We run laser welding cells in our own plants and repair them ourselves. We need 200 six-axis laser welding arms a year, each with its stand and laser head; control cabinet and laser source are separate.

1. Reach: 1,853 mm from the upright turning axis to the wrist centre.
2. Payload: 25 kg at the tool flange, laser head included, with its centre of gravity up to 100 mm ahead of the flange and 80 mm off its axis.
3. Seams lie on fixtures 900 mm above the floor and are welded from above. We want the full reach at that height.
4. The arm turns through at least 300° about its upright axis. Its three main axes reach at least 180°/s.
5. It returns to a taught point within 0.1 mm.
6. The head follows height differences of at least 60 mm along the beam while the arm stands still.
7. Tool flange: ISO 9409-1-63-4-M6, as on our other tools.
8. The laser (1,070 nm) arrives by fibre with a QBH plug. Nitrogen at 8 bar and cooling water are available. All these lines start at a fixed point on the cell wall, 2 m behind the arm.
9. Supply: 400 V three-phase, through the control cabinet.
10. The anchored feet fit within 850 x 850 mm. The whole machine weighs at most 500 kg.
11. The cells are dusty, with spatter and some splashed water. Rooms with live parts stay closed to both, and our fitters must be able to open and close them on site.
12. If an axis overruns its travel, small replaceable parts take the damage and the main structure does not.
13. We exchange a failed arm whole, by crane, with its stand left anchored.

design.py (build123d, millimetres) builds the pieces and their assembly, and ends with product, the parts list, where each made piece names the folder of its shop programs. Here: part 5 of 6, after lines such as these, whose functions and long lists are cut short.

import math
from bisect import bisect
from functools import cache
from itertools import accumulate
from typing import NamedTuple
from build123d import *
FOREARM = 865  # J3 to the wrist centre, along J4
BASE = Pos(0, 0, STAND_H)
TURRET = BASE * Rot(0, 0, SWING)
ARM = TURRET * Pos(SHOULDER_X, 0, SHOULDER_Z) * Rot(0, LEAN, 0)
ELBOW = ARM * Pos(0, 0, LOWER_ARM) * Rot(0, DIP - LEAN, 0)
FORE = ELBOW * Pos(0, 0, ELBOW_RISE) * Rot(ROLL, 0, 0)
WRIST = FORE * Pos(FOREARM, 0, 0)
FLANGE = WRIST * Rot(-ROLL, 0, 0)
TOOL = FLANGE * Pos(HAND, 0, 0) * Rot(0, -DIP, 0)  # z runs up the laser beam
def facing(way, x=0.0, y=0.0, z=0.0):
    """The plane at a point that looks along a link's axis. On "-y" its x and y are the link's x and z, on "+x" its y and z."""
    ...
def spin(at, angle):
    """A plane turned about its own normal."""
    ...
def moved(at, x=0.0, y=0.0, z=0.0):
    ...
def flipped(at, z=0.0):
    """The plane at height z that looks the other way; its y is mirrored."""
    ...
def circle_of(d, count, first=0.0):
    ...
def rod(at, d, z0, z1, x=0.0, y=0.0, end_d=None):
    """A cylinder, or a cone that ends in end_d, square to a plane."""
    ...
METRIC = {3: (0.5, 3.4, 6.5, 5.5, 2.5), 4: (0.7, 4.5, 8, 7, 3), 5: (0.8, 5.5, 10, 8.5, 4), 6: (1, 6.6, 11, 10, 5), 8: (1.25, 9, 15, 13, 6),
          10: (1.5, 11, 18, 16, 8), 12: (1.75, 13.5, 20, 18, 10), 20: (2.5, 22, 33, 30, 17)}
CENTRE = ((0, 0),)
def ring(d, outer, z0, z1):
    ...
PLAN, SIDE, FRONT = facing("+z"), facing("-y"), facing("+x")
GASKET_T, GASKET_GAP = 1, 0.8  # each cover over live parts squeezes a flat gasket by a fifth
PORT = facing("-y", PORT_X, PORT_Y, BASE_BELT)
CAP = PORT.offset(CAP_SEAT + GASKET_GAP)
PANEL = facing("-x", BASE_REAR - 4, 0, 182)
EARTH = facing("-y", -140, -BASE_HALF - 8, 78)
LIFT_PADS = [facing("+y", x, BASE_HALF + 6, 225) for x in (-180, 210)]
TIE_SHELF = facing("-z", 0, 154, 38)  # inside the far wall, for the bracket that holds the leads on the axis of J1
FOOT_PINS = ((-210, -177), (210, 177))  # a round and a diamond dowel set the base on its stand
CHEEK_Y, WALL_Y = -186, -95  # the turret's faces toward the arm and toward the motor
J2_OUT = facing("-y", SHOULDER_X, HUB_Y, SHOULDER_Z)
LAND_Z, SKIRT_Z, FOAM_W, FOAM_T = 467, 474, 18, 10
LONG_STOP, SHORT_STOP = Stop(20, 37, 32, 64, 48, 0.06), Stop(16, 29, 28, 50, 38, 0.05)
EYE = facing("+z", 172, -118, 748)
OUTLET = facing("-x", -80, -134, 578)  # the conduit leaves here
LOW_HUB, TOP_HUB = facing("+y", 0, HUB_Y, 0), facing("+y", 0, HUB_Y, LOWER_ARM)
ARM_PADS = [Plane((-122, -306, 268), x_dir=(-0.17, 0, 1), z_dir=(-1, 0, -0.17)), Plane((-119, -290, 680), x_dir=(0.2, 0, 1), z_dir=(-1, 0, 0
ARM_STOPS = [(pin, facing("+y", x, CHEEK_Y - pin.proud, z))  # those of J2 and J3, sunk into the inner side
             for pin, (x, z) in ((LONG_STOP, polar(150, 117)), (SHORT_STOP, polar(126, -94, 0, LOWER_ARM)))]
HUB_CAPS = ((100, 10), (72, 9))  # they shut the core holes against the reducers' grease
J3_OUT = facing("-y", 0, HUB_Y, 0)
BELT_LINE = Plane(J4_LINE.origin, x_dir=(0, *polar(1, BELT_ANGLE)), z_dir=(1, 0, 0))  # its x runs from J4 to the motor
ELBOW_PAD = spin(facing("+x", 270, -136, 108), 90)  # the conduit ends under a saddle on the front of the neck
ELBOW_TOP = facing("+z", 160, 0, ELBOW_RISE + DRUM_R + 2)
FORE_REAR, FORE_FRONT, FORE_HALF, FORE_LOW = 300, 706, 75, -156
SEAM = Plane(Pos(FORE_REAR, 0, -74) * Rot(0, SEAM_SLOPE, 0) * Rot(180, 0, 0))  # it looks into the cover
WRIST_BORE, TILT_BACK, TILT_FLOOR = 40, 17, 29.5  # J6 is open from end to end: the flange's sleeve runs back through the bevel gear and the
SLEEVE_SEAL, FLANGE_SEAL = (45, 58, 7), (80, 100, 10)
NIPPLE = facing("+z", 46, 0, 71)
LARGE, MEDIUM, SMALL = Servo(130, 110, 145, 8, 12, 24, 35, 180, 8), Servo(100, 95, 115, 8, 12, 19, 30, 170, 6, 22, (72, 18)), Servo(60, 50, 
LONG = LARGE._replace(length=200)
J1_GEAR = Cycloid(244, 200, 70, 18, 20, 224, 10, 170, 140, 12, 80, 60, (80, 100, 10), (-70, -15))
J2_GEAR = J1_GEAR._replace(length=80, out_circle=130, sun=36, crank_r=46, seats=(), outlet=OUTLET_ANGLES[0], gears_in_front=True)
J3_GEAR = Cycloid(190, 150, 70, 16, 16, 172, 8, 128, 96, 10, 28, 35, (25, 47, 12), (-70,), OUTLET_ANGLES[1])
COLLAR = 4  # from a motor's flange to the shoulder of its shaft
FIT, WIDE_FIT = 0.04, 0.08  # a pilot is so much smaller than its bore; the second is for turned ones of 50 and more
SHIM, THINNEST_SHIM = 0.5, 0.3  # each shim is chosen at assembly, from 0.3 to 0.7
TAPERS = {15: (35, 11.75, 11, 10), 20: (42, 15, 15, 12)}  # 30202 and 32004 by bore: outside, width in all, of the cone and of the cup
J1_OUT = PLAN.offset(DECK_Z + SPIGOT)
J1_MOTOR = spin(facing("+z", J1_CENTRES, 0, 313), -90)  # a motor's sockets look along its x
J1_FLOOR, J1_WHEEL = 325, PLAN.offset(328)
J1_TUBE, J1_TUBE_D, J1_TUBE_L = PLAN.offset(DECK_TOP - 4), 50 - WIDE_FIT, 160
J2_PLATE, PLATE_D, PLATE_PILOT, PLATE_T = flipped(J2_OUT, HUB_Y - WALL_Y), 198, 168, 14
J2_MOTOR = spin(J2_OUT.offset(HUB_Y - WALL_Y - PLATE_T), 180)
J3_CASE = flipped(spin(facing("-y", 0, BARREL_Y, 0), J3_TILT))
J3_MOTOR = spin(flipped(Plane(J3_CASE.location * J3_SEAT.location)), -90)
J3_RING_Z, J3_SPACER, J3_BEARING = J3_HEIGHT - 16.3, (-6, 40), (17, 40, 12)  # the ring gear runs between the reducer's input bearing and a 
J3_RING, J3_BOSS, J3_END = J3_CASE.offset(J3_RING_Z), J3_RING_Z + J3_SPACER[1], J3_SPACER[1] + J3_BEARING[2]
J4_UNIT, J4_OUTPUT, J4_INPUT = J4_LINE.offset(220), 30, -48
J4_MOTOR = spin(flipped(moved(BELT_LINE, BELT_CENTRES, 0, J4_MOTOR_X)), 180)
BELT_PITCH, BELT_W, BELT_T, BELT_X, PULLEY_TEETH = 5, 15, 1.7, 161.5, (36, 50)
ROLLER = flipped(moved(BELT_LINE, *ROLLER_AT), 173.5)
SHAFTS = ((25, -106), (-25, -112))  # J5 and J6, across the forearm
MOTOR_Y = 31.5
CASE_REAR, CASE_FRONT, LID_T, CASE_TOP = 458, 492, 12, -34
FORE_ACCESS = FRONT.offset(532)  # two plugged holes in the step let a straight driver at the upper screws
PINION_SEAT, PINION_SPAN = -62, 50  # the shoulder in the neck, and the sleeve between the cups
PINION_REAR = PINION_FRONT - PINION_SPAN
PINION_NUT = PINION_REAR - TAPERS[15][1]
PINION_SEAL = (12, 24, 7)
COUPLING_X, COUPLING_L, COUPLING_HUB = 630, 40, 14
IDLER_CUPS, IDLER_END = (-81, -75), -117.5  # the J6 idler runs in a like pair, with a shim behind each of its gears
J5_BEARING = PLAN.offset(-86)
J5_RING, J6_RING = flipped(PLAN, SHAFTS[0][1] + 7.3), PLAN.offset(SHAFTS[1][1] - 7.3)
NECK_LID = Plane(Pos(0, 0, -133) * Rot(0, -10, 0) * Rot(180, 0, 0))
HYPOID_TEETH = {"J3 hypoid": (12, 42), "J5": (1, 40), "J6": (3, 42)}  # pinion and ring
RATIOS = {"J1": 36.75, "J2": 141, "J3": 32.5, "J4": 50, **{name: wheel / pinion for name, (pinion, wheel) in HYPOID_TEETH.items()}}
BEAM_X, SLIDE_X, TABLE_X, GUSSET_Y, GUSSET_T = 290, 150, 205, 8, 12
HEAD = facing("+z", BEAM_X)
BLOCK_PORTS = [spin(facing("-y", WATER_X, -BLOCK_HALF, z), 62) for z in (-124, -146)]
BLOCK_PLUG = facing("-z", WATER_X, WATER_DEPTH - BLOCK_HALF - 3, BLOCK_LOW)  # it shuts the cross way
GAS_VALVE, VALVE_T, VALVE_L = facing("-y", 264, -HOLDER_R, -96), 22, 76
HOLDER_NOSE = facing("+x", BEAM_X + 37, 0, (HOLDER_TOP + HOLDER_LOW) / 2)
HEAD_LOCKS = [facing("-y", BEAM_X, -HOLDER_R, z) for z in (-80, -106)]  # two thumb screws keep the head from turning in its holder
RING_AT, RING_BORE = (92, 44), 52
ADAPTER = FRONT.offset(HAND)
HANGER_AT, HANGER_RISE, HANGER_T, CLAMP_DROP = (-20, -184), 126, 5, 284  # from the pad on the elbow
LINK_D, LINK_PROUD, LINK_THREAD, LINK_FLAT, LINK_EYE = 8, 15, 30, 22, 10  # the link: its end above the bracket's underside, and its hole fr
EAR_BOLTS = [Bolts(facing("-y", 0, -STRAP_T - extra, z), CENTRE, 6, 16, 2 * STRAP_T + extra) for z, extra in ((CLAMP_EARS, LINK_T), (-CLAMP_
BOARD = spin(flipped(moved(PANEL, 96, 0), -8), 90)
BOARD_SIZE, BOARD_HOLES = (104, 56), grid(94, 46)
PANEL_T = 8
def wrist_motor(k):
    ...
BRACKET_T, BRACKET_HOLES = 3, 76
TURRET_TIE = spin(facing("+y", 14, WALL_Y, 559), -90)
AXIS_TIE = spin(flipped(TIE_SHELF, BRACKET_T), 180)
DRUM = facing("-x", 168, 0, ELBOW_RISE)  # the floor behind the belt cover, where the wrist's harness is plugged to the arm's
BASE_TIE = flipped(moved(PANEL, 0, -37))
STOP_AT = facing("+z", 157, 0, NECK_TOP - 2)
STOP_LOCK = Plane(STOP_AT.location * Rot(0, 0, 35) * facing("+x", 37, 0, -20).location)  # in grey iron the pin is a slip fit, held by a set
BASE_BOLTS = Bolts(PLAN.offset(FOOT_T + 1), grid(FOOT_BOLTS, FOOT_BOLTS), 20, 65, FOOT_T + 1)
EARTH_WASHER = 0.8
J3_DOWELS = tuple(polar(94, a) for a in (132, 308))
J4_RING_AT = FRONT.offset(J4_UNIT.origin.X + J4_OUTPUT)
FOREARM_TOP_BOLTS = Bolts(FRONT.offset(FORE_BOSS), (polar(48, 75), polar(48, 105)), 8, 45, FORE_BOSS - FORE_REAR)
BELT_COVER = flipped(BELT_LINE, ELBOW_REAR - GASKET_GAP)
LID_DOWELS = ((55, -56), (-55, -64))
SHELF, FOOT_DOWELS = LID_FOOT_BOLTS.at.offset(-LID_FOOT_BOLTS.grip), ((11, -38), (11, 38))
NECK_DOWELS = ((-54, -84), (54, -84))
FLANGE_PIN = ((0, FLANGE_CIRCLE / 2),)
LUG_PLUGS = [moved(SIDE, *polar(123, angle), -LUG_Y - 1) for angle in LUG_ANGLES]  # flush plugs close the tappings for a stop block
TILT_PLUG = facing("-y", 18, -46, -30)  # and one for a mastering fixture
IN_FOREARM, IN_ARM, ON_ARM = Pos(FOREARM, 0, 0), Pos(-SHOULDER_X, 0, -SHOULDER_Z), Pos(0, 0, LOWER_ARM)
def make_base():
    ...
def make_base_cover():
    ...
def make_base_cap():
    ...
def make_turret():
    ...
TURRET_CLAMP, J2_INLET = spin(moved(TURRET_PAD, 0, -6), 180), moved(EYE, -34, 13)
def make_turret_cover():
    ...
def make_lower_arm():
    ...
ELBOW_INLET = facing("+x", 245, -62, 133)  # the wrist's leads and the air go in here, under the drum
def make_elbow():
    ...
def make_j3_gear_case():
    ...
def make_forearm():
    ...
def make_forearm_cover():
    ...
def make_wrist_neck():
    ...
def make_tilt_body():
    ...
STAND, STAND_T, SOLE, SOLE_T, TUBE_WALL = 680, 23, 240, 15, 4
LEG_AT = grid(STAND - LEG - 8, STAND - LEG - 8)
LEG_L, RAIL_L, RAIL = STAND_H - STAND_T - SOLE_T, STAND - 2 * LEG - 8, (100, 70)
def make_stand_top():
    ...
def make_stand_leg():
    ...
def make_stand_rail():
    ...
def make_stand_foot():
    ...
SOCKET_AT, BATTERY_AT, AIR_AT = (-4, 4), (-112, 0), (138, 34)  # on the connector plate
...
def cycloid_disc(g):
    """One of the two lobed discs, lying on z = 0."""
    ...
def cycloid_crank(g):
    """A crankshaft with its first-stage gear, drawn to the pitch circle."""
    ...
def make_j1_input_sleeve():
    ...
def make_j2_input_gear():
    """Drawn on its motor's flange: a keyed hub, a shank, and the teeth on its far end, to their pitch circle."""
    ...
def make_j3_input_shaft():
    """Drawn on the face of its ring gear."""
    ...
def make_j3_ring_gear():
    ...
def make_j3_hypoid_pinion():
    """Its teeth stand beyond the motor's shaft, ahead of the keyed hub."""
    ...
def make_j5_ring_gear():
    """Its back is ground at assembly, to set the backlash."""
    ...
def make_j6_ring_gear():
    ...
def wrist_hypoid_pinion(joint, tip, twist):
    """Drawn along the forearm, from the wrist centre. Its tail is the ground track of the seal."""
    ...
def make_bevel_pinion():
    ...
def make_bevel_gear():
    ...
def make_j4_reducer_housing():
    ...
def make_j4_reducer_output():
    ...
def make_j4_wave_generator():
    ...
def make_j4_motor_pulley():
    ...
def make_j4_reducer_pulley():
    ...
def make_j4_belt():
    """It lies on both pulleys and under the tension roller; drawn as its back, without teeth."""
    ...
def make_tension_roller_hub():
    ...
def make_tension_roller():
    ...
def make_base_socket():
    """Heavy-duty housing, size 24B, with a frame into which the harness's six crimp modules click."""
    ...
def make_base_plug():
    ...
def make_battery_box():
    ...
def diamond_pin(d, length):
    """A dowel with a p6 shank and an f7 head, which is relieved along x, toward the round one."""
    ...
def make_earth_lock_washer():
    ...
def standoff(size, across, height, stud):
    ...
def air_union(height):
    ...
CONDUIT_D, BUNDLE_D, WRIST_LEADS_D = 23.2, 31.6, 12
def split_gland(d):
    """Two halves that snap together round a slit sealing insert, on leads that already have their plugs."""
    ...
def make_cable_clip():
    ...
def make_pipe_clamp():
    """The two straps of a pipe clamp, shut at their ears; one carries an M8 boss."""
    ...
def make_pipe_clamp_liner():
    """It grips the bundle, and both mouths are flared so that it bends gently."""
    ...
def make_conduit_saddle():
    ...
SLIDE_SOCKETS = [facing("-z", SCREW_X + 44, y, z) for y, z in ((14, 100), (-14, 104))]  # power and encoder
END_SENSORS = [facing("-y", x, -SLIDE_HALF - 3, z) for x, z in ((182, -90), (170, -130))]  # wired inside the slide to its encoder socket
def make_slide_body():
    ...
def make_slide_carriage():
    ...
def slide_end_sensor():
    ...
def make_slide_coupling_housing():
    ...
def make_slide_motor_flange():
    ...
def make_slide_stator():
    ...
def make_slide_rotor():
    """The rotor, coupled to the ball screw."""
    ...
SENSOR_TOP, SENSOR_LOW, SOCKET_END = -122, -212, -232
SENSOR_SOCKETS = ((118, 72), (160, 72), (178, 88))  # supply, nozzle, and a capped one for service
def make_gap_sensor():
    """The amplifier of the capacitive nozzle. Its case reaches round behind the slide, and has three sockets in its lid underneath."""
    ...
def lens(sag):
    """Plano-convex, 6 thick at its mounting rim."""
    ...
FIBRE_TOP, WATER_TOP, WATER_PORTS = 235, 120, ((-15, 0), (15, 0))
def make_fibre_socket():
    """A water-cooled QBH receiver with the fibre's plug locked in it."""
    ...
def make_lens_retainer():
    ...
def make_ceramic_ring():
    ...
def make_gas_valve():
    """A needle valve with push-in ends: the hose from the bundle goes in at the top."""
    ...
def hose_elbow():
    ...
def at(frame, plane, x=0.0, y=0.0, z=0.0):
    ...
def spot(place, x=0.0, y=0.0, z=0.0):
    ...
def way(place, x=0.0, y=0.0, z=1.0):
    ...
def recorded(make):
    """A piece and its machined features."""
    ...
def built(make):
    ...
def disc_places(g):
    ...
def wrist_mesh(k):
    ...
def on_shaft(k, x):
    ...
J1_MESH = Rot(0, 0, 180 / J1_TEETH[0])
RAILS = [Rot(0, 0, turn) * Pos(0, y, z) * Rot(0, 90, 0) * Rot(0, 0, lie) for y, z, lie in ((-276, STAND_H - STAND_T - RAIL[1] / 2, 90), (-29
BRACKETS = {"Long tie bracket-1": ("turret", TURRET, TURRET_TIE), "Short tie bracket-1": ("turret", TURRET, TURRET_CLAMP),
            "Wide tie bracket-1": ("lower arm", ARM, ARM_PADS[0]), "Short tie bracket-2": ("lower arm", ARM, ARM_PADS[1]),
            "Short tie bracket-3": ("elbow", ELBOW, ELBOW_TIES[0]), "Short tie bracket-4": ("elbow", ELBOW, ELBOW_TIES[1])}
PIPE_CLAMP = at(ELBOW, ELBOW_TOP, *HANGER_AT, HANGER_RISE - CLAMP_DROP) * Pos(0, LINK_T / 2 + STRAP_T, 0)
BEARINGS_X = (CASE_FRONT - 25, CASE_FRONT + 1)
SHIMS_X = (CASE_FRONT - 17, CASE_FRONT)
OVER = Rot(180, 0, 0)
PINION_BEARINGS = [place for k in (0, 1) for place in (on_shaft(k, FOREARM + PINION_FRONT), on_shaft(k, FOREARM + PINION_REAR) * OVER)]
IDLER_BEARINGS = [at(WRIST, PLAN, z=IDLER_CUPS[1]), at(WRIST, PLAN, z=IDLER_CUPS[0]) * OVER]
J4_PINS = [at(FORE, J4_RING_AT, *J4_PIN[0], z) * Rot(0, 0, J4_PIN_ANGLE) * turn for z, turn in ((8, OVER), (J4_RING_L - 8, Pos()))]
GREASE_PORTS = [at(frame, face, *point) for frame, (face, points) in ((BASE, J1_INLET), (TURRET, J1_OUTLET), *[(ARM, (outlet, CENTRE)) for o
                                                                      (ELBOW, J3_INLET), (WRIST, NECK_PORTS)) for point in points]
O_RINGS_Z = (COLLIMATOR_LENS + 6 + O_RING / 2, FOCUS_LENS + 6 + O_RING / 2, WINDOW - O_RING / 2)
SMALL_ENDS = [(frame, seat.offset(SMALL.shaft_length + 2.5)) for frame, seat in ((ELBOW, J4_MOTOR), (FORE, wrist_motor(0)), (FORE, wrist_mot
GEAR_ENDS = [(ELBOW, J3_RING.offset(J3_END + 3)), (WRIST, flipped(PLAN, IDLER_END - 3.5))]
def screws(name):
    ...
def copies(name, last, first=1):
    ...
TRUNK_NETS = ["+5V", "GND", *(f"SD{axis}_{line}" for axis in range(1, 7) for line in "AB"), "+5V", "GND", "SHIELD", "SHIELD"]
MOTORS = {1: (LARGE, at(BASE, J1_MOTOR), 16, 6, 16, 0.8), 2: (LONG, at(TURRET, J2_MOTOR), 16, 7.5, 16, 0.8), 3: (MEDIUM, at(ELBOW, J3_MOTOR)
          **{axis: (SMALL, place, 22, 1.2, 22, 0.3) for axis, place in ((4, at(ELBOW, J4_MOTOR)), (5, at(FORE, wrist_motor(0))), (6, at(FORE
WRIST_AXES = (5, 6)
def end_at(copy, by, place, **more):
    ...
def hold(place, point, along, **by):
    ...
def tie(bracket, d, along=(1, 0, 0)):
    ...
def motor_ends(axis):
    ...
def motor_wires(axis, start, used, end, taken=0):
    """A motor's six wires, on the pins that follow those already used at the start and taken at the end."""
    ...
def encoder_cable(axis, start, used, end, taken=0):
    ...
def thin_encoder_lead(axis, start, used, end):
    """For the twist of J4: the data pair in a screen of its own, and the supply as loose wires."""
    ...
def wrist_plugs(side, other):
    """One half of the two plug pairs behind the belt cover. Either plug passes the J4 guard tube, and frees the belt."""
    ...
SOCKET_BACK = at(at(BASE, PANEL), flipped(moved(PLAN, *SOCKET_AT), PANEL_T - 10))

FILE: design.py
def arm_harness():
    """Its conduit is drawn on before the plugs are crimped, and is tied to the outside of the arm. From there the plugs go in, one after another, through the
    open holes of both glands and down the J1 guard tube, and the socket's contacts click into their modules. It is tied with J1 at the middle of its range.
    Its base tie is closed last, through the side port, so that the connector plate is plugged while it hangs out on the slack."""
    panel = at(BASE, PANEL)
    wires, cables = [], [{"kind": "blue PU hose 6x4", "d": 6, "from": "air in", "to": "air out"}]
    ends = {"air in": end_at("Air inlet", "fitting", at(panel, flipped(moved(PLAN, *AIR_AT), PANEL_T - 14))),
            "air out": end_at("Air outlet", "fitting", at(ELBOW, flipped(moved(BELT_COVER, *AIR_OUT_AT), -11))), **wrist_plugs(-1, "Wrist")}
    for axis in MOTORS:
        ends[f"board {axis}"] = {"board": "Encoder board-1", "ref": f"J{axis}", "keyed": f"sleeve marked J{axis}"}
        if axis in WRIST_AXES:
            power, encoder, taken = "wrist power", "wrist encoders", 6 * WRIST_AXES.index(axis)
        else:
            power, encoder, taken = f"power {axis}", f"encoder {axis}", 0
            ends.update(motor_ends(axis))
        wires += motor_wires(axis, "socket", len(wires), power, taken)
        cables.append(encoder_cable(axis, f"board {axis}", 0, encoder, taken))
    ends["socket"] = end_at("Base socket", "spring", SOCKET_BACK, fitted_in_place=True,
                            pins={str(k + 1): spot(SOCKET_BACK, 7 * (k // 4 - 6.5), 6 * (k % 4) - 9) for k in range(len(wires))})
    holds = {
        "board fan": hold(BASE, (-150, -70, 170), (1, 0.7, -0.3)),
        "base": hold(at(BASE, BASE_TIE), (0, TABS["deep"][0] - 9, TABS["deep"][1]), (0, 0, 1), tie="Base tie bracket-1", after="Connector plate screw-1"),
        "axis": hold(at(BASE, AXIS_TIE), (0, TIE_SHELF.origin.Y, TABS["axis"][1]), (0, 0, 1), tie="Axis tie bracket-1"),
        "J1 fan": hold(BASE, (45, -115, 155), (1, -0.7, 0)),
        "turret": tie("Long tie bracket-1", 16),
        "J2 fan": hold(TURRET, (-12, 50, 615), (0, 1, 0)),
        "gland": hold(at(TURRET, OUTLET), (0, 0, 8), (0, 0, 1), by="Conduit gland-1", after="Conduit gland-1"),
        "shoulder": tie("Short tie bracket-1", CONDUIT_D, (-1, 0, 0)),
        "arm low": tie("Wide tie bracket-1", CONDUIT_D),
        "arm high": tie("Short tie bracket-2", CONDUIT_D),
        "elbow": hold(at(ELBOW, ELBOW_PAD), (0, 0, CONDUIT_D / 2), (0, -1, 0), by="Conduit saddle-1", after="Conduit saddle-1"),
        "inlet": hold(at(ELBOW, ELBOW_INLET), (0, 0, 8), (0, 0, 1), by="Elbow gland-1", after="Elbow gland-1"),
        "motor fan": hold(ELBOW, (288, -36, 102), (-0.1, 1, 0)),
        "J3 fan": hold(ELBOW, (294, 30, 64), (0, -0.4, 1)),
        "drum": tie("Short tie bracket-3", 11),
    }
    runs = [
        ["socket", 135, "base"], ["air in", 125, "board fan"],
        *[[f"board {axis}", length, "board fan"] for axis, length in enumerate((85, 95, 75, 90, 75, 90), 1)],
        ["board fan", 125, "base"], {"via": ["base", 215, spot(BASE, -30, -40, 138), "J1 fan"], "cover": "braid"},
        {"via": ["base", 245, spot(BASE, -76, -12, 112), spot(BASE, -68, -30, 52), spot(BASE, -34, -18, 14), "axis"], "cover": "braid"},
        # Through J1 the leads lie loose and greased, and are tied on the axis 500 apart: each twists 340 degrees a metre
        ["axis", 512, spot(BASE, 0, 0, 290), spot(BASE, 0, 0, 460), "turret"], ["turret", 85, "J2 fan"],
        {"via": ["turret", 230, spot(TURRET, -2, -30, 606), spot(TURRET, -16, -90, 600), spot(TURRET, -40, -130, 581), "gland"], "cover": "braid"},
        # The conduit loops over both hubs of the lower arm, with the slack that the full ranges of J2 and J3 need
        {"via": ["gland", 440, spot(TURRET, -165, -155, 535), spot(TURRET, -125, -195, 468), spot(TURRET, -30, -214, 455), "shoulder",
                 680, spot(TURRET, 150, -275, 468), spot(ARM, 25, -355, -55), spot(ARM, -95, -350, 120), "arm low", 435, spot(ARM, -166, -298, 470), "arm high",
                 630, spot(ARM, -95, -325, 780), spot(ELBOW, 20, -330, 5), spot(ELBOW, 205, -265, 55), "elbow"], "cover": "conduit 17"},
        # Under the saddle a glue-lined boot seals the conduit's end to the sleeves
        {"via": ["elbow", 110, spot(ELBOW, 288, -80, 126), "inlet"], "cover": "sleeve"}, {"via": ["elbow", 105, "motor fan", 85, "J3 fan"], "cover": "sleeve"},
        *[{"via": [fan, length, plug], "cover": "sleeve"}  # the sleeves end inside the plugs' glands
          for fan, length, plug in (("J3 fan", 115, "power 3"), ("J3 fan", 78, "encoder 3"), ("motor fan", 100, "power 4"), ("motor fan", 100, "encoder 4"))],
        {"via": ["inlet", 210, spot(ELBOW, 190, -70, 138), spot(ELBOW, 155, -72, 175), "drum"], "cover": "sleeve"}, ["drum", 134, spot(ELBOW, 160, -58, 322), "air out"],
        ["drum", 90, "wrist power"], ["drum", 90, "wrist encoders"],
        ["J1 fan", 85, "power 1"], ["J1 fan", 85, "encoder 1"], ["J2 fan", 60, "power 2"], ["J2 fan", 90, "encoder 2"],
    ]
    return {"name": "Arm", "after": "Gear case screw-1", "ends": ends, "holds": holds, "runs": runs, "wires": wires, "cables": cables}


def wrist_harness():
    """It is plugged and clipped to the wrist gearbox on the bench, and drawn back through J4 as the gearbox goes in."""
    later, loop = "Gear case screw-1", at(ELBOW, spin(DRUM, 150))
    ends = {**{name: {**end, "after": later} for name, end in wrist_plugs(1, "Arm").items()}, **motor_ends(5), **motor_ends(6)}
    holds = {"drum": {**tie("Short tie bracket-4", 9), "after": later},
             "forearm": hold(at(FORE, CLIP_AT), (0, 0, 8), (1, 0, 0), by="Cable clip-1"),
             "J5 fan": hold(FORE, (420, MOTOR_Y, 14), (-1, 0, 0)),
             "J6 fan": hold(FORE, (420, -MOTOR_Y, 14), (-1, 0, 0))}
    pairs, supplies = zip(*[thin_encoder_lead(axis, "wrist encoders", 6 * k, f"encoder {axis}") for k, axis in enumerate(WRIST_AXES)])
    runs = [["wrist power", 90, "drum"], ["wrist encoders", 90, "drum"],
            # Through J4 the leads lie loose and greased: 565 degrees a metre on 354 along the axis, where the screened pairs bear 715
            ["drum", 490, spot(loop, 55, 40, 38), spot(loop, 12, 12, 40), spot(FORE, 165), spot(FORE, 330), "forearm"],
            *[["forearm", 165, spot(FORE, 526, side * 22, 8), spot(FORE, 495, side * 42, 16), f"J{axis} fan"] for axis, side in zip(WRIST_AXES, (1, -1))],
            ["J5 fan", 65, "power 5"], ["J5 fan", 90, "encoder 5"], ["J6 fan", 70, "power 6"], ["J6 fan", 95, "encoder 6"]]
    return {"name": "Wrist", "after": "Clip screw-1", "ends": ends, "holds": holds, "runs": runs,
            "wires": [wire for k, axis in enumerate(WRIST_AXES) for wire in motor_wires(axis, "wrist power", 6 * k, f"power {axis}") + supplies[k]],
            "cables": list(pairs)}


def signal_trunk():
    """Two screened cables of four twisted pairs arch from the signal module, at the board's end of the socket, to the board: apart from the motor wires."""
    module = SOCKET_BACK * Pos(40, 0, 0)
    colours = ("white", "brown", "green", "yellow", "grey", "pink", "blue", "red", "clear")
    cables = [{"kind": "4x2x0.14 screened twisted-pair cable", "d": 4.4, "from": "module", "to": "board",
               "cores": [[TRUNK_NETS[pin - 1], str(9 * k + place), str(pin), colour, {"+5V": 0.35, "GND": 0.35, "SHIELD": 0}.get(TRUNK_NETS[pin - 1], 0.02)]
                         for place, (pin, colour) in enumerate(zip((*range(8 * k + 1, 8 * k + 9), 17 + k), colours), 1)]} for k in (0, 1)]
    return {"name": "Signal", "after": "Base tie bracket-1", "runs": [["module", 140, spot(module, 30, 0, 62), "board"]], "cables": cables,
            "ends": {"module": end_at("Base socket", "spring", module, pins={str(k + 1): spot(module, 3 * (k % 3 - 1), 3 * (k // 3 - 2.5)) for k in range(len(TRUNK_NETS))}),
                     "board": {"board": "Encoder board-1", "ref": "J7"}}}


def battery_lead():
    back = at(BASE, PANEL) * flipped(moved(PLAN, BATTERY_AT[0], BATTERY_AT[1] - 25), PANEL_T - 40).location
    return {"name": "Battery", "after": "Base tie bracket-1",
            "ends": {"cells": end_at("Battery box", "lead", back, pitch=4), "board": {"board": "Encoder board-1", "ref": "J8"}},
            "runs": [{"via": ["cells", 245, spot(BASE, -180, 70, 156), spot(BASE, -210, 0, 160), spot(BASE, -200, -70, 142), "board"], "cover": "twisted"}],
            "wires": [["CELLS", "cells.1", "board.1", "AWG24 red", 0.01], ["GND", "cells.2", "board.2", "AWG24 black", 0.01]]}


def open_end(point, out):
    return {"by": "open", "at": spot(BASE, *point), "out": way(BASE, *out)}


def controller_cable():
    return {"name": "Controller", "ends": {"hood": end_at("Base socket", "heavy-duty", at(BASE, PANEL, *SOCKET_AT, PANEL_T + 146), drawn="Base plug-1"),
                                           "cabinet": open_end((-440, 60, -600), (0, -0.2, 1))},
            "runs": [["hood", 885, spot(BASE, -470, 0, 165), spot(BASE, -510, 5, 70), spot(BASE, -470, 20, -130), spot(BASE, -440, 35, -380), "cabinet"]],
            "cables": [{"kind": "black robot connection cable", "d": 26, "from": "hood", "to": "cabinet", "amps": 7.5}]}


def earth_lead():
    lug = at(BASE, EARTH, z=EARTH_WASHER)
    return {"name": "Earth", "after": "Earth screw-1",
            "ends": {"foot": {"on": "Earth screw-1", "by": "ring M8", "at": spot(lug), "out": way(lug, -1, -0.2, 0), "row": way(lug)}, "cabinet": open_end((-400, -60, -600), (0, 0, 1))},
            "runs": [["foot", 900, spot(BASE, -245, -198, 58), spot(BASE, -350, -120, 12), spot(BASE, -385, -70, -100), "cabinet"]],
            "wires": [["PE", "foot.1", "cabinet.1", "6 mm2 green-yellow"]]}


def elbow_mouth(place):
    return at(place, facing("+y", 0, 22, 15))


def valve_end(side):
    return at(at(TOOL, GAS_VALVE), facing("+y" if side > 0 else "-y", 0, side * VALVE_L / 2, VALVE_T / 2))


def process_bundle():
    """Fibre, gas, water and the tool's cables hang outside the arm, from the floor to the head."""
    head = at(TOOL, HEAD)
    ends = {"source": open_end((-2050, -420, 150), (1, 0.05, -1)),  # fixed low on the cell's wall, from where it goes on to the laser cabinet
            "fibre": end_at("Fibre socket", "mould", at(head, PLAN, z=FIBRE_TOP)),
            "water in": end_at("Fibre socket", "fitting", at(head, PLAN, *WATER_PORTS[0], WATER_TOP)),
            "water out": end_at("Fibre socket", "fitting", at(head, PLAN, *WATER_PORTS[1], WATER_TOP)),
            "block in": end_at("Water elbow-1", "fitting", elbow_mouth(at(TOOL, BLOCK_PORTS[0]))),
            "block out": end_at("Water elbow-2", "fitting", elbow_mouth(at(TOOL, BLOCK_PORTS[1]))),
            "gas": end_at("Gas valve", "fitting", valve_end(1)),
            "slide power": end_at("Slide motor stator", "M12 power 6", at(TOOL, SLIDE_SOCKETS[0])),
            "slide encoder": end_at("Slide motor stator", "M12 8", at(TOOL, SLIDE_SOCKETS[1])),
            "sensor": end_at("Gap sensor", "M12 4", at(TOOL, spin(facing("-z", *SENSOR_SOCKETS[0], SOCKET_END), 90)), exit=way(TOOL, -1, 0, 0)),
            "earth": end_at("Gap sensor", "screw", at(TOOL, facing("+z", 104, 70, SENSOR_TOP)))}
    holds = {"arm low": hold(at(ARM, ARM_PADS[0]), (0, TONGUE, BRACKET_T + BUNDLE_D / 2 + 3), (1, 0.28, -0.2), tie="Wide tie bracket-1"),
             "hanger": hold(PIPE_CLAMP, (0, 0, 0), (1, 0, 0.16), by="Pipe clamp liner-1"),
             "ring": hold(TOOL, (RING_AT[0], GUSSET_Y + GUSSET_T + 3, RING_AT[1] + (RING_BORE - BUNDLE_D) / 2 - 3.5), (-0.15, 1, 0.5), tie="Cable ring-1"),
             "tool fan": hold(TOOL, (90, 82, 90), (0, 1, 0.8)),
             "block fan": hold(TOOL, (150, -68, -75), (1, 0, -1)),
             "head fan": hold(head, (-12, 12, 310), (0.35, -0.35, -1))}
    runs = [
        {"via": ["source", 3190, spot(BASE, -1700, -405, -330), spot(BASE, -1220, -385, -580), spot(BASE, -820, -360, -420), spot(BASE, -540, -340, 0), spot(BASE, -350, -325, 430), "arm low",
                 990, spot(ARM, -165, -400, 500), spot(TURRET, -15, -350, 1350), spot(TURRET, 50, -305, 1475), spot(TURRET, 130, -235, 1545), "hanger",
                 1560, spot(TURRET, 400, -240, 1340), spot(TURRET, 540, -330, 1030), spot(TURRET, 750, -340, 870), spot(TURRET, 935, -280, 865), spot(TURRET, 1025, -185, 940), "ring",
                 70, "tool fan", 595, spot(TOOL, 125, 225, 205), spot(TOOL, 195, 205, 345), spot(TOOL, 248, 85, 378), "head fan"], "cover": "white ties"},
        ["head fan", 78, "fibre"], ["head fan", 205, spot(head, -32, 0, 200), "water in"], ["head fan", 210, spot(head, 32, 0, 200), "water out"],
        ["head fan", 385, spot(head, -8, -32, 150), "gas"],
        ["tool fan", 380, spot(TOOL, 125, 160, 105), spot(TOOL, 185, 150, 40), spot(TOOL, 218, 75, -5), "slide power"],
        ["tool fan", 460, spot(TOOL, 120, 172, 110), spot(TOOL, 185, 160, 20), spot(TOOL, 222, 55, -22), "slide encoder"],
        ["tool fan", 500, spot(TOOL, 100, 165, 50), spot(TOOL, 78, 118, -130), spot(TOOL, 58, 84, -225), "sensor"], ["tool fan", 280, spot(TOOL, 92, 135, 60), spot(TOOL, 98, 75, -60), "earth"],
        ["ring", 400, spot(TOOL, 90, 85, 55), spot(TOOL, 82, 100, 5), spot(TOOL, 76, 60, -20), spot(TOOL, 76, 22, -18), spot(TOOL, 88, -30, -22), spot(TOOL, 118, -62, -48), "block fan"],
        ["block fan", 76, "block in"], ["block fan", 90, "block out"]]
    lines = (("yellow fibre", 8, "fibre"), ("blue PA hose 12x9", 12, "gas"), ("black PU hose", 10, "water in"), ("black PU hose", 10, "water out"), ("white PU hose", 8, "block in"),
             ("white PU hose", 8, "block out"), ("black robot cable", 8, "slide power"), ("black screened robot cable", 6.5, "slide encoder"), ("black robot cable", 5, "sensor"))
    return {"name": "Process", "ends": ends, "holds": holds, "runs": runs, "wires": [["PE", "source.1", "earth.1", "6 mm2 green-yellow flex"]],
            "cables": [{"kind": kind, "d": d, "from": "source", "to": end} for kind, d, end in lines]}


def gas_feed():
    return {"name": "Gas", "ends": {"valve": end_at("Gas valve", "fitting", valve_end(-1)), "cone": end_at("Gas elbow", "fitting", elbow_mouth(at(at(TOOL, HEAD), GAS_PORT)))},
            "runs": [["valve", 71, "cone"]], "cables": [{"kind": "white PU hose 8x5", "d": 8, "from": "valve", "to": "cone"}]}


def nozzle_lead():
    """The nozzle is the gap sensor's electrode: the lead ends at the contact in the ceramic ring that insulates it from the head."""
    return {"name": "Nozzle", "ends": {"amplifier": end_at("Gap sensor", "SMA", at(TOOL, facing("-z", *SENSOR_SOCKETS[1], SOCKET_END))),
                                       "electrode": end_at("Ceramic ring", "lead", at(TOOL, HEAD, 0, 9.5, (CONE_END + NOZZLE_SEAT) / 2) * Rot(-50, 0, 0))},
            "holds": {"cone": hold(at(TOOL, HEAD), (0, 16.2, -262), (0, -0.1, -1), tie="Sensor cone-1")},
            "runs": [["amplifier", 210, spot(TOOL, 190, 75, -272), spot(TOOL, 245, 65, -240), spot(TOOL, 282, 35, -230), "cone", 62, "electrode"]],
            "cables": [{"kind": "PTFE coax", "d": 2.8, "from": "amplifier", "to": "electrode"}]}


def harnesses():
    return [arm_harness(), wrist_harness(), signal_trunk(), battery_lead(), controller_cable(), earth_lead(), process_bundle(), gas_feed(), nozzle_lead()]


# ---------------------------------------------------------------- the product
YELLOW, BLACK, ANODISED, OILED = "#f7d117 paint", "#1c1c1e paint", "#222226 anodised", "bright steel"
MILD, SHEET, BAR, CAST = "mild steel S235", "steel DC01", "aluminium 6061-T6", "aluminium A356"
PLATE, ALLOY, CASE_STEEL = "structural steel S355", "alloy steel 42CrMo4", "case-hardening steel 16MnCr5"
RUBBER, FOAM = "rubber NBR", "foam"
LONG_BUFFER = "urethane buffer sleeve 20 x 27 x 35, 90 Shore A"
LARGE_SERVO = "AC servo motor 130, 400 V 2.5 kW, 8 N m, 24 N m peak, 5000 rpm, with 12 N m brake, absolute encoder and shaft oil seal"
LONG_SERVO = "AC servo motor 130 long, 400 V 3 kW, 12 N m, 30 N m peak, 5000 rpm, with 16 N m brake, absolute encoder and shaft oil seal"
MEDIUM_SERVO = "AC servo motor 100, 400 V 1.8 kW, 6 N m, 18 N m peak, 5000 rpm, with 8 N m brake, absolute encoder and shaft oil seal, gear-motor shaft on a locating bearing 6205"
SMALL_SERVO = "AC servo motor 60, 400 V 400 W, 1.27 N m, 3.8 N m peak, 5000 rpm, with 1.5 N m brake, absolute encoder and shaft oil seal"
J1_REDUCER = "hollow two-stage cycloidal reducer 100, 36.75 to 1, 980 N m, with main bearings, and its input sleeve on two ball bearings 6816"
J2_REDUCER = "two-stage cycloidal reducer 160, 141 to 1, 1600 N m, with main bearings"
J3_REDUCER = "two-stage cycloidal reducer 60, 32.5 to 1, 600 N m, with main bearings, and a ball bearing 6005 for its input shaft"
J4_REDUCER = "strain wave reducer, hollow unit 40, 50 to 1, 137 N m, bore 46"
J3_HYPOID, J5_HYPOID, J6_HYPOID = (f"hypoid reducer set, lapped ring and pinion, {teeth[0]} and {teeth[1]} teeth, {RATIOS[name]:g} to 1" for name, teeth in HYPOID_TEETH.items())
J5_ROLLERS = "crossed roller bearing 55 x 120 x 15, through holes in both rings, sealed, static 29.5 kN"
J6_ROLLERS = "crossed roller bearing 70 x 100 x 13, split outer ring, static 27.7 kN"
SLIDE = "ball screw slide, 70 stroke, lead 5, with AC servo motor 200 V 200 W, brake and absolute encoder"
LINED_RING = "two-screw pipe clamp 62 with M8 boss and a slit rubber insert for 32"
HOSE_ELBOW = "swivelling push-in elbow M6 for 8 mm hose"
TENSIONER = "belt tension roller 32 x 16, ball bearing on an eccentric hub"
BEVEL_SET = "ground bevel gear set, module 2.5, 32 and 42 teeth, case-hardened and matched"
PINION_TAPER, IDLER_TAPER = "taper roller bearing 30202, 15 x 35 x 11.75", "taper roller bearing 32004, 20 x 42 x 15"
SHAFT_BALLS = "deep groove ball bearing 6001-2RS, 12 x 28 x 8, sealed"
SHIM_STEPS = "0.3 to 0.7 in steps of 0.02"
CONNECTOR = "heavy-duty modular connector 24B, housing and hood, with three 4-pole modules 690 V 40 A, two 20-pole 500 V 16 A and a screened 20-pole signal module"


def female(plane, size, depth, points=CENTRE, pitch=None):
    return [{"male": False, "d": size, "pitch": pitch or METRIC[size][0], "from": spot(plane.location, *p), "to": spot(plane.location, *p, -depth)} for p in points]


def male(size, pitch, z0, z1):
    return [{"male": True, "d": size, "pitch": pitch, "from": [0, 0, z0], "to": [0, 0, z1]}]


def shaft_thread(m):
    return female(PLAN.offset(m.shaft_length), m.end_screw, 2.5 * m.end_screw)


def made(folder, material, finish):
    threads = []
    for f in recorded(globals()[f"make_{folder}"])[1]:
        if f["kind"] == "tap":
            threads += female(f["at"], f["d"], f["depth"], f["points"], f["pitch"])
        elif f["kind"] == "thread":
            threads += [dict(male(f["d"], f["pitch"], f["start"], f["end"])[0], male=f["male"])]
    return {"folder": folder, "material": material, "finish": finish, **({"threads": threads} if threads else {})}

def bought(name, material=None, finish=None, grams=None, **more):
    return {"bought": name, **({"material": material, "finish": finish, "grams": grams} if material else {}), **more}


def taper_plug(d, pitch, length, finish, grams):
    return bought(f"taper screw plug DIN906 M{d}x{pitch}, steel, hexagon socket {d // 2}", MILD, finish, grams, threads=male(d, pitch, 0, -length))


def hinge(name, on, moves, place, travel=None):
    return {"name": name, "type": "hinge", "on": on, "moves": moves, "at": spot(place), "axis": way(place), **({"range": travel} if travel else {})}


def couple(follows, drive, ratio, follower, driver, **more):
    return {"follows": follows, "drive": drive, "ratio": ratio, "between": [follower, driver], **more}


def pilots(*seats):
    """The bores that centre a reducer, each (plane, depth to a point of it, diameter)."""
    return {"general": "ISO 2768-mK", "features": [{"at": spot(plane.location, z=-depth), "d": d, "size": "H8", "ra": 1.6} for plane, depth, d in seats]}


def servo_drive(joint, name, rated, peak, speed):
    return {"joint": joint, "by": [f"{name} motor stator-1", f"{name} motor rotor-1"], "rated": rated, "peak": peak, "speed": speed, "brake": True}


if __name__ == "__main__":
    assembly = Compound(children=[
        BASE * built(make_stand_top),  # Stand top-1
        *[Pos(x, y, SOLE_T + LEG_L / 2) * built(make_stand_leg) for x, y in LEG_AT],  # Stand leg
        *[place * built(make_stand_rail) for place in RAILS],  # Stand rail
        *[Pos(x, y, 0) * built(make_stand_foot) for x, y in LEG_AT],  # Stand foot
        BASE * built(make_base),  # Base-1
        at(BASE, PORT) * built(make_base_cover),  # Base cover-1
        at(BASE, PORT, z=-GASKET_GAP) * built(make_base_cover_gasket),  # Base cover gasket-1
        at(BASE, CAP) * built(make_base_cap),  # Base cap-1
        at(BASE, CAP, z=-GASKET_GAP) * built(make_base_cap_gasket),  # Base cap gasket-1
        at(BASE, PLAN, *FOOT_PINS[0], -12) * dowel(10, 24),  # Base dowel-1
        at(BASE, PLAN, *FOOT_PINS[1], -12) * Rot(0, 0, 40) * diamond_pin(10, 24),  # Base diamond pin-1
        at(BASE, PANEL) * built(make_connector_plate),  # Connector plate-1
        at(BASE, PANEL, z=-GASKET_GAP) * built(make_connector_plate_gasket),  # Connector plate gasket-1
        at(BASE, AXIS_TIE) * built(make_axis_tie_bracket),  # Axis tie bracket-1
        at(BASE, BASE_TIE) * built(make_base_tie_bracket),  # Base tie bracket-1
        at(BASE, BOARD) * built(make_encoder_board),  # Encoder board-1
        *[at(BASE, BOARD, x, y) * standoff(3, 5.5, 8, 4) for x, y in BOARD_HOLES],  # Board standoff
        at(BASE, PANEL, *SOCKET_AT, PANEL_T) * make_base_socket(),  # Base socket-1
        at(BASE, PANEL, *SOCKET_AT, PANEL_T) * make_base_plug(),  # Base plug-1
        at(BASE, PANEL, *BATTERY_AT, PANEL_T) * make_battery_box(),  # Battery box-1
        at(BASE, PANEL, *AIR_AT, PANEL_T) * air_union(26),  # Air inlet-1
        *[at(BASE, BASE_BOLTS.at, x, y, -3) * washer(21, 37, 3) for x, y in BASE_BOLTS.points],  # Base washer
        at(BASE, EARTH) * make_earth_lock_washer(),  # Earth lock washer-1
        *[place * built(make_long_stop_pin) for place in (at(BASE, STOP_AT), at(ARM, ARM_STOPS[0][1]))],  # Long stop pin
        at(BASE, STOP_LOCK, z=-1) * socket_plug(8, 20),  # Stop pin screw-1
        at(BASE, STOP_AT) * stop_buffer(LONG_STOP),  # J1 stop buffer-1
        TURRET * built(make_j1_stop_dog),  # J1 stop dog-1
        *[place * socket_plug() for place in GREASE_PORTS],  # Grease plug
        at(BASE, J1_MOTOR) * servo_stator(LARGE),  # J1 motor stator-1
        at(BASE, J1_MOTOR) * J1_MESH * servo_rotor(LARGE),  # J1 motor rotor-1
        at(BASE, J1_MOTOR) * servo_brake(LARGE, 1),  # J1 motor brake-1
        at(BASE, J1_MOTOR) * servo_encoder(LARGE, 1),  # J1 motor encoder-1
        at(BASE, J1_MOTOR) * J1_MESH * built(make_j1_pinion),  # J1 pinion-1
        at(BASE, J1_MOTOR, z=LARGE.shaft_length + 0.5) * washer(8.4, 32, 3),  # J1 pinion washer-1
        at(BASE, J1_WHEEL) * built(make_j1_centre_gear),  # J1 centre gear-1
        at(BASE, J1_OUT) * cycloid_case(J1_GEAR),  # J1 reducer case-1
        at(TURRET, J1_OUT) * cycloid_carrier(J1_GEAR, tapped=True),  # J1 reducer carrier-1
        *[at(TURRET, J1_OUT) * place * cycloid_disc(J1_GEAR) for place in disc_places(J1_GEAR)],  # J1 reducer disc
        *[at(TURRET, J1_OUT, x, y) * cycloid_crank(J1_GEAR) for x, y in circle_of(2 * J1_GEAR.crank_r, 3)],  # J1 reducer crankshaft
        at(BASE, J1_OUT) * make_j1_input_sleeve(),  # J1 reducer input sleeve-1
        *[at(TURRET, J1_OUT, z=z) * grooved_rings(*J1_GEAR.bearing)[0] for z in J1_GEAR.seats],  # J1 input bearing outer ring
        *[at(BASE, J1_OUT, z=z) * grooved_rings(*J1_GEAR.bearing)[1] for z in J1_GEAR.seats],  # J1 input bearing inner ring
        at(BASE, PLAN, z=J1_FLOOR - 8.3) * shaft_seal(50, 72, 8),  # J1 shaft seal-1
        at(TURRET, J1_TUBE) * built(make_j1_guard_tube),  # J1 guard tube-1
        TURRET * built(make_turret),  # Turret-1
        TURRET * built(make_turret_cover),  # Turret cover-1
        at(TURRET, SIDE, z=-WALL_Y - GASKET_T) * built(make_turret_cover_gasket),  # Turret cover gasket-1
        at(TURRET, PLAN, z=LAND_Z) * built(make_turret_skirt_seal),  # Turret skirt seal-1
        at(TURRET, spin(EYE, 25)) * built(make_eye_bolt),  # Eye bolt-1
        *[at(BASE, pad) * built(make_hoist_ring) for pad in LIFT_PADS],  # Hoist ring
        at(TURRET, J2_INLET) * cap_screw(10, 8),  # J2 grease plug-1
        at(TURRET, OUTLET) * split_gland(CONDUIT_D),  # Conduit gland-1
        at(TURRET, J2_OUT) * cycloid_case(J2_GEAR),  # J2 reducer case-1
        at(ARM * IN_ARM, J2_OUT) * cycloid_carrier(J2_GEAR),  # J2 reducer carrier-1
        *[at(ARM * IN_ARM, J2_OUT) * place * cycloid_disc(J2_GEAR) for place in disc_places(J2_GEAR)],  # J2 reducer disc
        *[at(ARM * IN_ARM, J2_OUT, x, y) * cycloid_crank(J2_GEAR) for x, y in circle_of(2 * J2_GEAR.crank_r, 3)],  # J2 reducer crankshaft
        at(TURRET, J2_MOTOR) * make_j2_input_gear(),  # J2 reducer input gear-1
        at(TURRET, J2_PLATE) * built(make_j2_motor_flange),  # J2 motor flange-1
        at(TURRET, J2_MOTOR) * servo_stator(LONG),  # J2 motor stator-1
        at(TURRET, J2_MOTOR) * servo_rotor(LONG),  # J2 motor rotor-1
        at(TURRET, J2_MOTOR) * servo_brake(LONG, 2),  # J2 motor brake-1
        at(TURRET, J2_MOTOR) * servo_encoder(LONG, 2),  # J2 motor encoder-1
        ARM * built(make_lower_arm),  # Lower arm-1
        at(ARM, LOW_HUB, z=-1) * sealing_cap(*HUB_CAPS[0]),  # J2 sealing cap-1
        at(ARM, TOP_HUB, z=-1) * sealing_cap(*HUB_CAPS[1]),  # J3 sealing cap-1
        at(ARM, ARM_STOPS[0][1]) * stop_buffer(LONG_STOP),  # J2 stop buffer-1
        at(ARM, ARM_STOPS[1][1]) * built(make_short_stop_pin),  # Short stop pin-1
        at(ARM, ARM_STOPS[1][1]) * stop_buffer(SHORT_STOP),  # Arm stop buffer-1
        at(TURRET, TURRET_TIE) * built(make_long_tie_bracket),  # Long tie bracket-1
        at(ARM, ARM_PADS[0]) * built(make_wide_tie_bracket),  # Wide tie bracket-1
        *[at(*BRACKETS[copy][1:]) * built(make_short_tie_bracket) for copy in copies("Short tie bracket", 4)],  # Short tie bracket
        ELBOW * built(make_elbow),  # Elbow-1
        at(ELBOW, LUG_PLUGS[0]) * socket_plug(16, 10),  # Elbow plug-1
        *[place * socket_plug() for place in (at(ELBOW, LUG_PLUGS[1]), at(WRIST, TILT_PLUG))],  # Blanking plug
        at(ELBOW, J3_OUT) * cycloid_case(J3_GEAR),  # J3 reducer case-1
        at(ARM * ON_ARM, J3_OUT) * cycloid_carrier(J3_GEAR),  # J3 reducer carrier-1
        *[at(ARM * ON_ARM, J3_OUT) * place * cycloid_disc(J3_GEAR) for place in disc_places(J3_GEAR)],  # J3 reducer disc
        *[at(ARM * ON_ARM, J3_OUT, x, y) * cycloid_crank(J3_GEAR) for x, y in circle_of(2 * J3_GEAR.crank_r, 3)],  # J3 reducer crankshaft
        at(ELBOW, J3_RING) * make_j3_input_shaft(),  # J3 reducer input shaft-1
        at(ELBOW, J3_RING) * make_j3_ring_gear(),  # J3 ring gear-1
        at(ELBOW, J3_OUT, z=J3_GEAR.seats[0]) * grooved_rings(*J3_GEAR.bearing)[0],  # J3 input bearing outer ring-1
        at(ELBOW, J3_OUT, z=J3_GEAR.seats[0]) * grooved_rings(*J3_GEAR.bearing)[1],  # J3 input bearing inner ring-1
        *[place * keyed_shim() for place in (at(ELBOW, J3_RING, z=-30 - SHIM), at(ELBOW, J3_MOTOR, z=COLLAR))],  # J3 gear shim
        at(ELBOW, J3_RING) * built(make_j3_spacer),  # J3 spacer-1
        at(ELBOW, J3_CASE, z=J3_BOSS) * outer_ring(*J3_BEARING),  # J3 shaft bearing outer ring-1
        at(ELBOW, J3_CASE, z=J3_BOSS) * inner_ring(*J3_BEARING),  # J3 shaft bearing inner ring-1
        at(ELBOW, J3_RING, z=J3_END) * washer(33, J3_BEARING[1] - 0.2, SHIM),  # J3 bearing shim-1
        *[at(frame, seat, z=-3) * washer(6.4, 26, 3) for frame, seat in GEAR_ENDS],  # Gear end washer
        at(ELBOW, J3_MOTOR) * make_j3_hypoid_pinion(),  # J3 hypoid pinion-1
        at(ELBOW, J3_CASE) * built(make_j3_gear_case),  # J3 gear case-1
        at(ELBOW, J3_CASE, *J3_DOWELS[0], -7) * dowel(6, 12),  # J3 dowel-1
        at(ELBOW, J3_CASE, *J3_DOWELS[1], -7) * Rot(0, 0, 130) * diamond_pin(6, 12),  # J3 diamond pin-1
        at(ELBOW, J3_MOTOR) * servo_stator(MEDIUM),  # J3 motor stator-1
        at(ELBOW, J3_MOTOR) * servo_rotor(MEDIUM),  # J3 motor rotor-1
        at(ELBOW, J3_MOTOR) * servo_brake(MEDIUM, 3),  # J3 motor brake-1
        at(ELBOW, J3_MOTOR) * servo_encoder(MEDIUM, 3),  # J3 motor encoder-1
        at(ELBOW, J4_MOTOR) * servo_stator(SMALL),  # J4 motor stator-1
        at(ELBOW, J4_MOTOR) * servo_rotor(SMALL),  # J4 motor rotor-1
        at(ELBOW, J4_MOTOR) * servo_brake(SMALL, 4),  # J4 motor brake-1
        at(ELBOW, J4_MOTOR) * servo_encoder(SMALL, 4),  # J4 motor encoder-1
        at(ELBOW, J4_MOTOR) * make_j4_motor_pulley(),  # J4 motor pulley-1
        at(ELBOW, J4_UNIT) * make_j4_reducer_pulley(),  # J4 reducer pulley-1
        at(ELBOW, BELT_LINE, z=BELT_X) * make_j4_belt(),  # J4 belt-1
        at(ELBOW, ROLLER) * make_tension_roller_hub(),  # Tension roller hub-1
        at(ELBOW, ROLLER) * make_tension_roller(),  # Tension roller-1
        at(ELBOW, J4_UNIT) * make_j4_reducer_housing(),  # J4 reducer housing-1
        at(FORE, J4_RING_AT, z=-J4_OUTPUT) * make_j4_reducer_output(),  # J4 reducer output-1
        at(ELBOW, J4_UNIT) * make_j4_wave_generator(),  # J4 wave generator-1
        at(FORE, J4_RING_AT) * built(make_j4_output_ring),  # J4 output ring-1
        *[place * diamond_pin(6, 16) for place in J4_PINS],  # J4 diamond pin
        at(FORE, J4_RING_AT, z=12) * built(make_j4_guard_tube),  # J4 guard tube-1
        at(ELBOW, BELT_COVER) * built(make_belt_cover),  # Belt cover-1
        at(ELBOW, BELT_COVER, *AIR_OUT_AT, 3) * air_union(11),  # Air outlet-1
        at(ELBOW, BELT_COVER, z=-GASKET_GAP) * built(make_belt_cover_gasket),  # Belt cover gasket-1
        at(ELBOW, ELBOW_INLET) * split_gland(WRIST_LEADS_D),  # Elbow gland-1
        at(ELBOW, ELBOW_TOP) * built(make_hanger_bracket),  # Hanger bracket-1
        at(ELBOW, ELBOW_TOP, *HANGER_AT, HANGER_RISE + LINK_PROUD) * built(make_hanger_link),  # Hanger link-1
        *[at(ELBOW, ELBOW_TOP, *HANGER_AT, HANGER_RISE + z) * nut(LINK_D, 13, 6.8) for z in (-6.8, HANGER_T)],  # Hanger nut
        PIPE_CLAMP * make_pipe_clamp(),  # Pipe clamp-1
        PIPE_CLAMP * make_pipe_clamp_liner(),  # Pipe clamp liner-1
        *[at(PIPE_CLAMP, flipped(ear.at, -ear.grip)) * nut(6, 10, 5.2) for ear in EAR_BOLTS],  # Pipe clamp nut
        at(ELBOW, ELBOW_PAD) * make_conduit_saddle(),  # Conduit saddle-1
        FORE * built(make_forearm),  # Forearm-1
        *[at(FORE, FORE_ACCESS, *p) * socket_plug(16, 10) for p in FOREARM_TOP_BOLTS.points],  # Access plug
        at(FORE, SEAM) * built(make_forearm_cover),  # Forearm cover-1
        at(FORE, SEAM) * built(make_forearm_cover_gasket),  # Forearm cover gasket-1
        FORE * built(make_wrist_gear_case),  # Wrist gear case-1
        FORE * built(make_wrist_gear_lid),  # Wrist gear lid-1
        at(FORE, FRONT, *LID_DOWELS[0], CASE_FRONT - 8) * dowel(5, 16),  # Lid dowel-1
        at(FORE, FRONT, *LID_DOWELS[1], CASE_FRONT - 8) * diamond_pin(5, 16),  # Lid diamond pin-1
        at(FORE, SHELF, *FOOT_DOWELS[0], -8) * dowel(5, 16),  # Foot dowel-1
        at(FORE, SHELF, *FOOT_DOWELS[1], 8) * OVER * Rot(0, 0, 90) * diamond_pin(5, 16),  # Foot diamond pin-1
        at(FORE, CLIP_AT, *CLIP_BOLT.points[0]) * standoff(5, 8, CLIP_POST, 8),  # Clip standoff-1
        at(FORE, CLIP_AT) * make_cable_clip(),  # Cable clip-1
        at(FORE, wrist_motor(0)) * servo_stator(SMALL),  # J5 motor stator-1
        at(FORE, wrist_motor(0)) * wrist_mesh(0) * servo_rotor(SMALL),  # J5 motor rotor-1
        at(FORE, wrist_motor(0)) * servo_brake(SMALL, 5),  # J5 motor brake-1
        at(FORE, wrist_motor(0)) * servo_encoder(SMALL, 5),  # J5 motor encoder-1
        at(FORE, wrist_motor(1)) * servo_stator(SMALL),  # J6 motor stator-1
        at(FORE, wrist_motor(1)) * wrist_mesh(1) * servo_rotor(SMALL),  # J6 motor rotor-1
        at(FORE, wrist_motor(1)) * servo_brake(SMALL, 6),  # J6 motor brake-1
        at(FORE, wrist_motor(1)) * servo_encoder(SMALL, 6),  # J6 motor encoder-1
        *[at(FORE, wrist_motor(k)) * wrist_mesh(k) * built(make_wrist_pinion) for k in (0, 1)],  # Wrist pinion
        *[on_shaft(k, CASE_FRONT - 16) * built(make_wrist_gear) for k in (0, 1)],  # Wrist gear
        *[on_shaft(k, SHAFT_START) * built(make_wrist_drive_shaft) for k in (0, 1)],  # Wrist drive shaft
        *[on_shaft(k, SHAFT_START) * key(12, 16.5) for k in (0, 1)],  # Shaft key
        *[at(frame, seat, z=-2) * washer(5.3, 20, 2) for frame, seat in SMALL_ENDS],  # Motor shaft washer
        *[on_shaft(k, SHAFT_START - 2.5) * washer(5.3, 16, 2) for k in (0, 1)],  # Drive shaft washer
        *[on_shaft(k, x) * washer(12.05, 17, 1) for k in (0, 1) for x in SHIMS_X],  # Shim ring
        *[on_shaft(k, x) * outer_ring(12, 28, 8) for k in (0, 1) for x in BEARINGS_X],  # Shaft bearing outer ring
        *[on_shaft(k, x) * inner_ring(12, 28, 8) for k in (0, 1) for x in BEARINGS_X],  # Shaft bearing inner ring
        *[at(FORE, FRONT, *shaft, COUPLING_X) * bellows_coupling() for shaft in SHAFTS],  # Shaft coupling
        on_shaft(0, FOREARM) * wrist_hypoid_pinion("J5", -28.5, 720),  # J5 hypoid pinion-1
        on_shaft(1, FOREARM) * wrist_hypoid_pinion("J6", -21.5, 150),  # J6 hypoid pinion-1
        *[place * taper_cup(15) for place in PINION_BEARINGS],  # Pinion bearing outer ring
        *[place * taper_cone(15) for place in PINION_BEARINGS],  # Pinion bearing inner ring
        *[on_shaft(k, FOREARM + PINION_NUT - 5) * slotted_nut(15, 25, 5) for k in (0, 1)],  # Pinion nut
        *[on_shaft(k, FOREARM + PINION_REAR) * built(make_bearing_sleeve) for k in (0, 1)],  # Bearing sleeve
        *[on_shaft(k, FORE_FRONT + SHIM) * built(make_seal_sleeve) for k in (0, 1)],  # Seal sleeve
        *[on_shaft(k, FORE_FRONT + SHIM + 0.3) * shaft_seal(*PINION_SEAL) for k in (0, 1)],  # Pinion seal
        *[on_shaft(k, x) * washer(31, TAPERS[15][0] - 0.2, SHIM) for k in (0, 1) for x in (FOREARM + PINION_SEAT - SHIM, FORE_FRONT)],  # Pinion shim
        WRIST * built(make_wrist_neck),  # Wrist neck-1
        at(FORE, FRONT, *NECK_DOWELS[0], FORE_FRONT - 9) * dowel(6, 16),  # Neck dowel-1
        at(FORE, FRONT, *NECK_DOWELS[1], FORE_FRONT - 9) * diamond_pin(6, 16),  # Neck diamond pin-1
        at(WRIST, NECK_LID) * built(make_neck_cover),  # Neck cover-1
        at(WRIST, J5_BEARING) * make_j5_outer_ring(),  # J5 bearing outer ring-1
        at(WRIST, J5_BEARING) * make_j5_inner_ring(),  # J5 bearing inner ring-1
        at(WRIST, J5_RING) * make_j5_ring_gear(),  # J5 ring gear-1
        WRIST * built(make_j5_hub),  # J5 hub-1
        WRIST * built(make_tilt_body),  # Tilt body-1
        at(WRIST, NIPPLE) * make_grease_nipple_nipple(),  # Grease nipple-1
        *[place * taper_cup(20) for place in IDLER_BEARINGS],  # Idler bearing outer ring
        *[place * taper_cone(20) for place in IDLER_BEARINGS],  # Idler bearing inner ring
        WRIST * ring(20.1, 26, *IDLER_CUPS),  # Idler spacer-1
        *[place * Pos(0, 0, TAPERS[20][1]) * washer(20.1, 28, SHIM) for place in IDLER_BEARINGS],  # Idler shim
        WRIST * make_bevel_pinion(),  # Bevel pinion-1
        at(WRIST, J6_RING) * make_j6_ring_gear(),  # J6 ring gear-1
        at(FLANGE, flipped(FRONT)) * make_bevel_gear(),  # Bevel gear-1
        at(FLANGE, FRONT, z=64 - SHIM) * washer(66, 78, SHIM),  # Bevel gear shim-1
        at(WRIST, FRONT) * built(make_j6_housing),  # J6 housing-1
        at(WRIST, FRONT) * built(make_j6_seal_cap),  # J6 seal cap-1
        at(WRIST, FRONT, z=64) * make_crossed_roller_bearing_outer_ring(),  # J6 bearing outer ring-1
        at(WRIST, FRONT, z=64) * make_crossed_roller_bearing_inner_ring(),  # J6 bearing inner ring-1
        at(WRIST, flipped(FRONT, 92)) * shaft_seal(*FLANGE_SEAL),  # J6 shaft seal-1
        at(WRIST, FRONT, z=TILT_FLOOR - SLEEVE_SEAL[2] - 0.3) * shaft_seal(*SLEEVE_SEAL),  # J6 sleeve seal-1
        at(FLANGE, FRONT) * built(make_tool_flange),  # Tool flange-1
        at(FLANGE, ADAPTER, *FLANGE_PIN[0], -8) * Rot(0, 0, 90) * diamond_pin(6, 16),  # Flange dowel-1
        at(FLANGE, ADAPTER) * built(make_tool_adapter),  # Tool adapter-1
        TOOL * built(make_tool_gusset),  # Tool gusset-1
        TOOL * built(make_slide_plate),  # Slide plate-1
        at(TOOL, SIDE, z=-GUSSET_Y - GUSSET_T - 6) * built(make_cable_ring),  # Cable ring-1
        TOOL * make_gap_sensor(),  # Gap sensor-1
        TOOL * make_slide_body(),  # Slide body-1
        *[at(TOOL, seat) * slide_end_sensor() for seat in END_SENSORS],  # Slide end sensor
        TOOL * make_slide_coupling_housing(),  # Slide coupling housing-1
        TOOL * make_slide_motor_flange(),  # Slide motor flange-1
        TOOL * make_slide_stator(),  # Slide motor stator-1
        TOOL * make_slide_rotor(),  # Slide motor rotor-1
        TOOL * make_slide_carriage(),  # Slide carriage-1
        TOOL * built(make_cooling_block),  # Cooling block-1
        *[at(TOOL, port) * hose_elbow() for port in BLOCK_PORTS],  # Water elbow
        at(TOOL, BLOCK_PLUG) * socket_plug(),  # Water plug-1
        TOOL * built(make_head_holder),  # Head holder-1
        at(TOOL, HOLDER_NOSE) * built(make_head_guard),  # Head guard-1
        *[at(TOOL, lock, z=1 - WIDE_FIT / 2) * thumb_screw() for lock in HEAD_LOCKS],  # Head lock screw
        at(TOOL, HEAD) * built(make_collimator),  # Collimator-1
        at(TOOL, HEAD) * built(make_focus_body),  # Focus body-1
        at(TOOL, HEAD) * built(make_sensor_cone),  # Sensor cone-1
        at(TOOL, HEAD) * built(make_nozzle),  # Nozzle-1
        at(TOOL, flipped(HEAD, COLLIMATOR_LENS + 6)) * lens(2.4),  # Collimating lens-1
        at(TOOL, HEAD, z=FOCUS_LENS) * lens(0.9),  # Focusing lens-1
        at(TOOL, HEAD, z=WINDOW) * rod(PLAN, LENS_D, 0, 3),  # Protective window-1
        *[at(TOOL, HEAD, z=z) * o_ring() for z in O_RINGS_Z],  # Lens O-ring
        at(TOOL, HEAD) * make_fibre_socket(),  # Fibre socket-1
        at(TOOL, HEAD) * built(make_focus_tube),  # Focus tube-1
        at(TOOL, HEAD) * built(make_focus_ring),  # Focus ring-1
        at(at(TOOL, HEAD), FOCUS_KEY) * socket_plug(4, KEY_DEPTH),  # Focus lock screw-1
        at(TOOL, HEAD) * make_lens_retainer(),  # Lens retainer-1
        at(TOOL, HEAD) * built(make_lens_cell),  # Lens cell-1

        *[at(at(TOOL, HEAD), side, z=CELL_D / 2 + 16 - 30) * socket_plug(4, 16) for side in CENTRING],  # Centring screw
        at(TOOL, HEAD) * make_ceramic_ring(),  # Ceramic ring-1
        at(TOOL, HEAD) * GAS_PORT.location * hose_elbow(),  # Gas elbow-1
        at(TOOL, GAS_VALVE) * make_gas_valve(),  # Gas valve-1
        *screws("Base bolt"),  # Base bolt
        *screws("Base cover screw"),  # Base cover screw
        *screws("Base cap screw"),  # Base cap screw
        *screws("Connector plate screw"),  # Connector plate screw
        *screws("Socket screw"),  # Socket screw
        *screws("Board screw"),  # Board screw
        *screws("Base bracket screw"),  # Base bracket screw
        *screws("Earth screw"),  # Earth screw
        *screws("J1 stop screw"),  # J1 stop screw
        *screws("J1 case screw"),  # J1 case screw
        *screws("J1 pinion screw"),  # J1 pinion screw
        *screws("J1 gear screw"),  # J1 gear screw
        *screws("Main motor screw"),  # Main motor screw
        *screws("Turret screw"),  # Turret screw
        *screws("J1 tube screw"),  # J1 tube screw
        *screws("J2 case screw"),  # J2 case screw
        *screws("J2 carrier screw"),  # J2 carrier screw
        *screws("J2 gear screw"),  # J2 gear screw
        *screws("J2 flange screw"),  # J2 flange screw
        *screws("Turret cover screw"),  # Turret cover screw
        *screws("Blanking screw"),  # Blanking screw
        *screws("Bracket screw"),  # Bracket screw
        *screws("J3 case screw"),  # J3 case screw
        *screws("J3 carrier screw"),  # J3 carrier screw
        *screws("J3 end screw"),  # J3 end screw
        *screws("J3 gear case screw"),  # J3 gear case screw
        *screws("J4 reducer screw"),  # J4 reducer screw
        *screws("J4 pulley screw"),  # J4 pulley screw
        *screws("Wrist motor screw"),  # Wrist motor screw
        *screws("Shaft end screw"),  # Shaft end screw
        *screws("Tension roller screw"),  # Tension roller screw
        *screws("Belt cover screw"),  # Belt cover screw
        *screws("Saddle screw"),  # Saddle screw
        *screws("Hanger screw"),  # Hanger screw
        *screws("Pipe clamp screw"),  # Pipe clamp screw
        *screws("J4 ring screw"),  # J4 ring screw
        *screws("J4 tube screw"),  # J4 tube screw
        *screws("Forearm screw"),  # Forearm screw
        *screws("Forearm top screw"),  # Forearm top screw
        *screws("Forearm cover screw"),  # Forearm cover screw
        *screws("Gear lid screw"),  # Gear lid screw
        *screws("Gear case screw"),  # Gear case screw
        *screws("Clip screw"),  # Clip screw
        *screws("Neck outer screw"),  # Neck outer screw
        *screws("Neck inner screw"),  # Neck inner screw
        *screws("Neck cover screw"),  # Neck cover screw
        *screws("J5 bearing screw"),  # J5 bearing screw
        *screws("J5 gear screw"),  # J5 gear screw
        *screws("J5 hub screw"),  # J5 hub screw
        *screws("Idler end screw"),  # Idler end screw
        *screws("J6 cap screw"),  # J6 cap screw
        *screws("Bevel gear screw"),  # Bevel gear screw
        *screws("Adapter screw"),  # Adapter screw
        *screws("Stem screw"),  # Stem screw
        *screws("Slide plate screw"),  # Slide plate screw
        *screws("Slide screw"),  # Slide screw
        *screws("Cable ring screw"),  # Cable ring screw
        *screws("Sensor screw"),  # Sensor screw
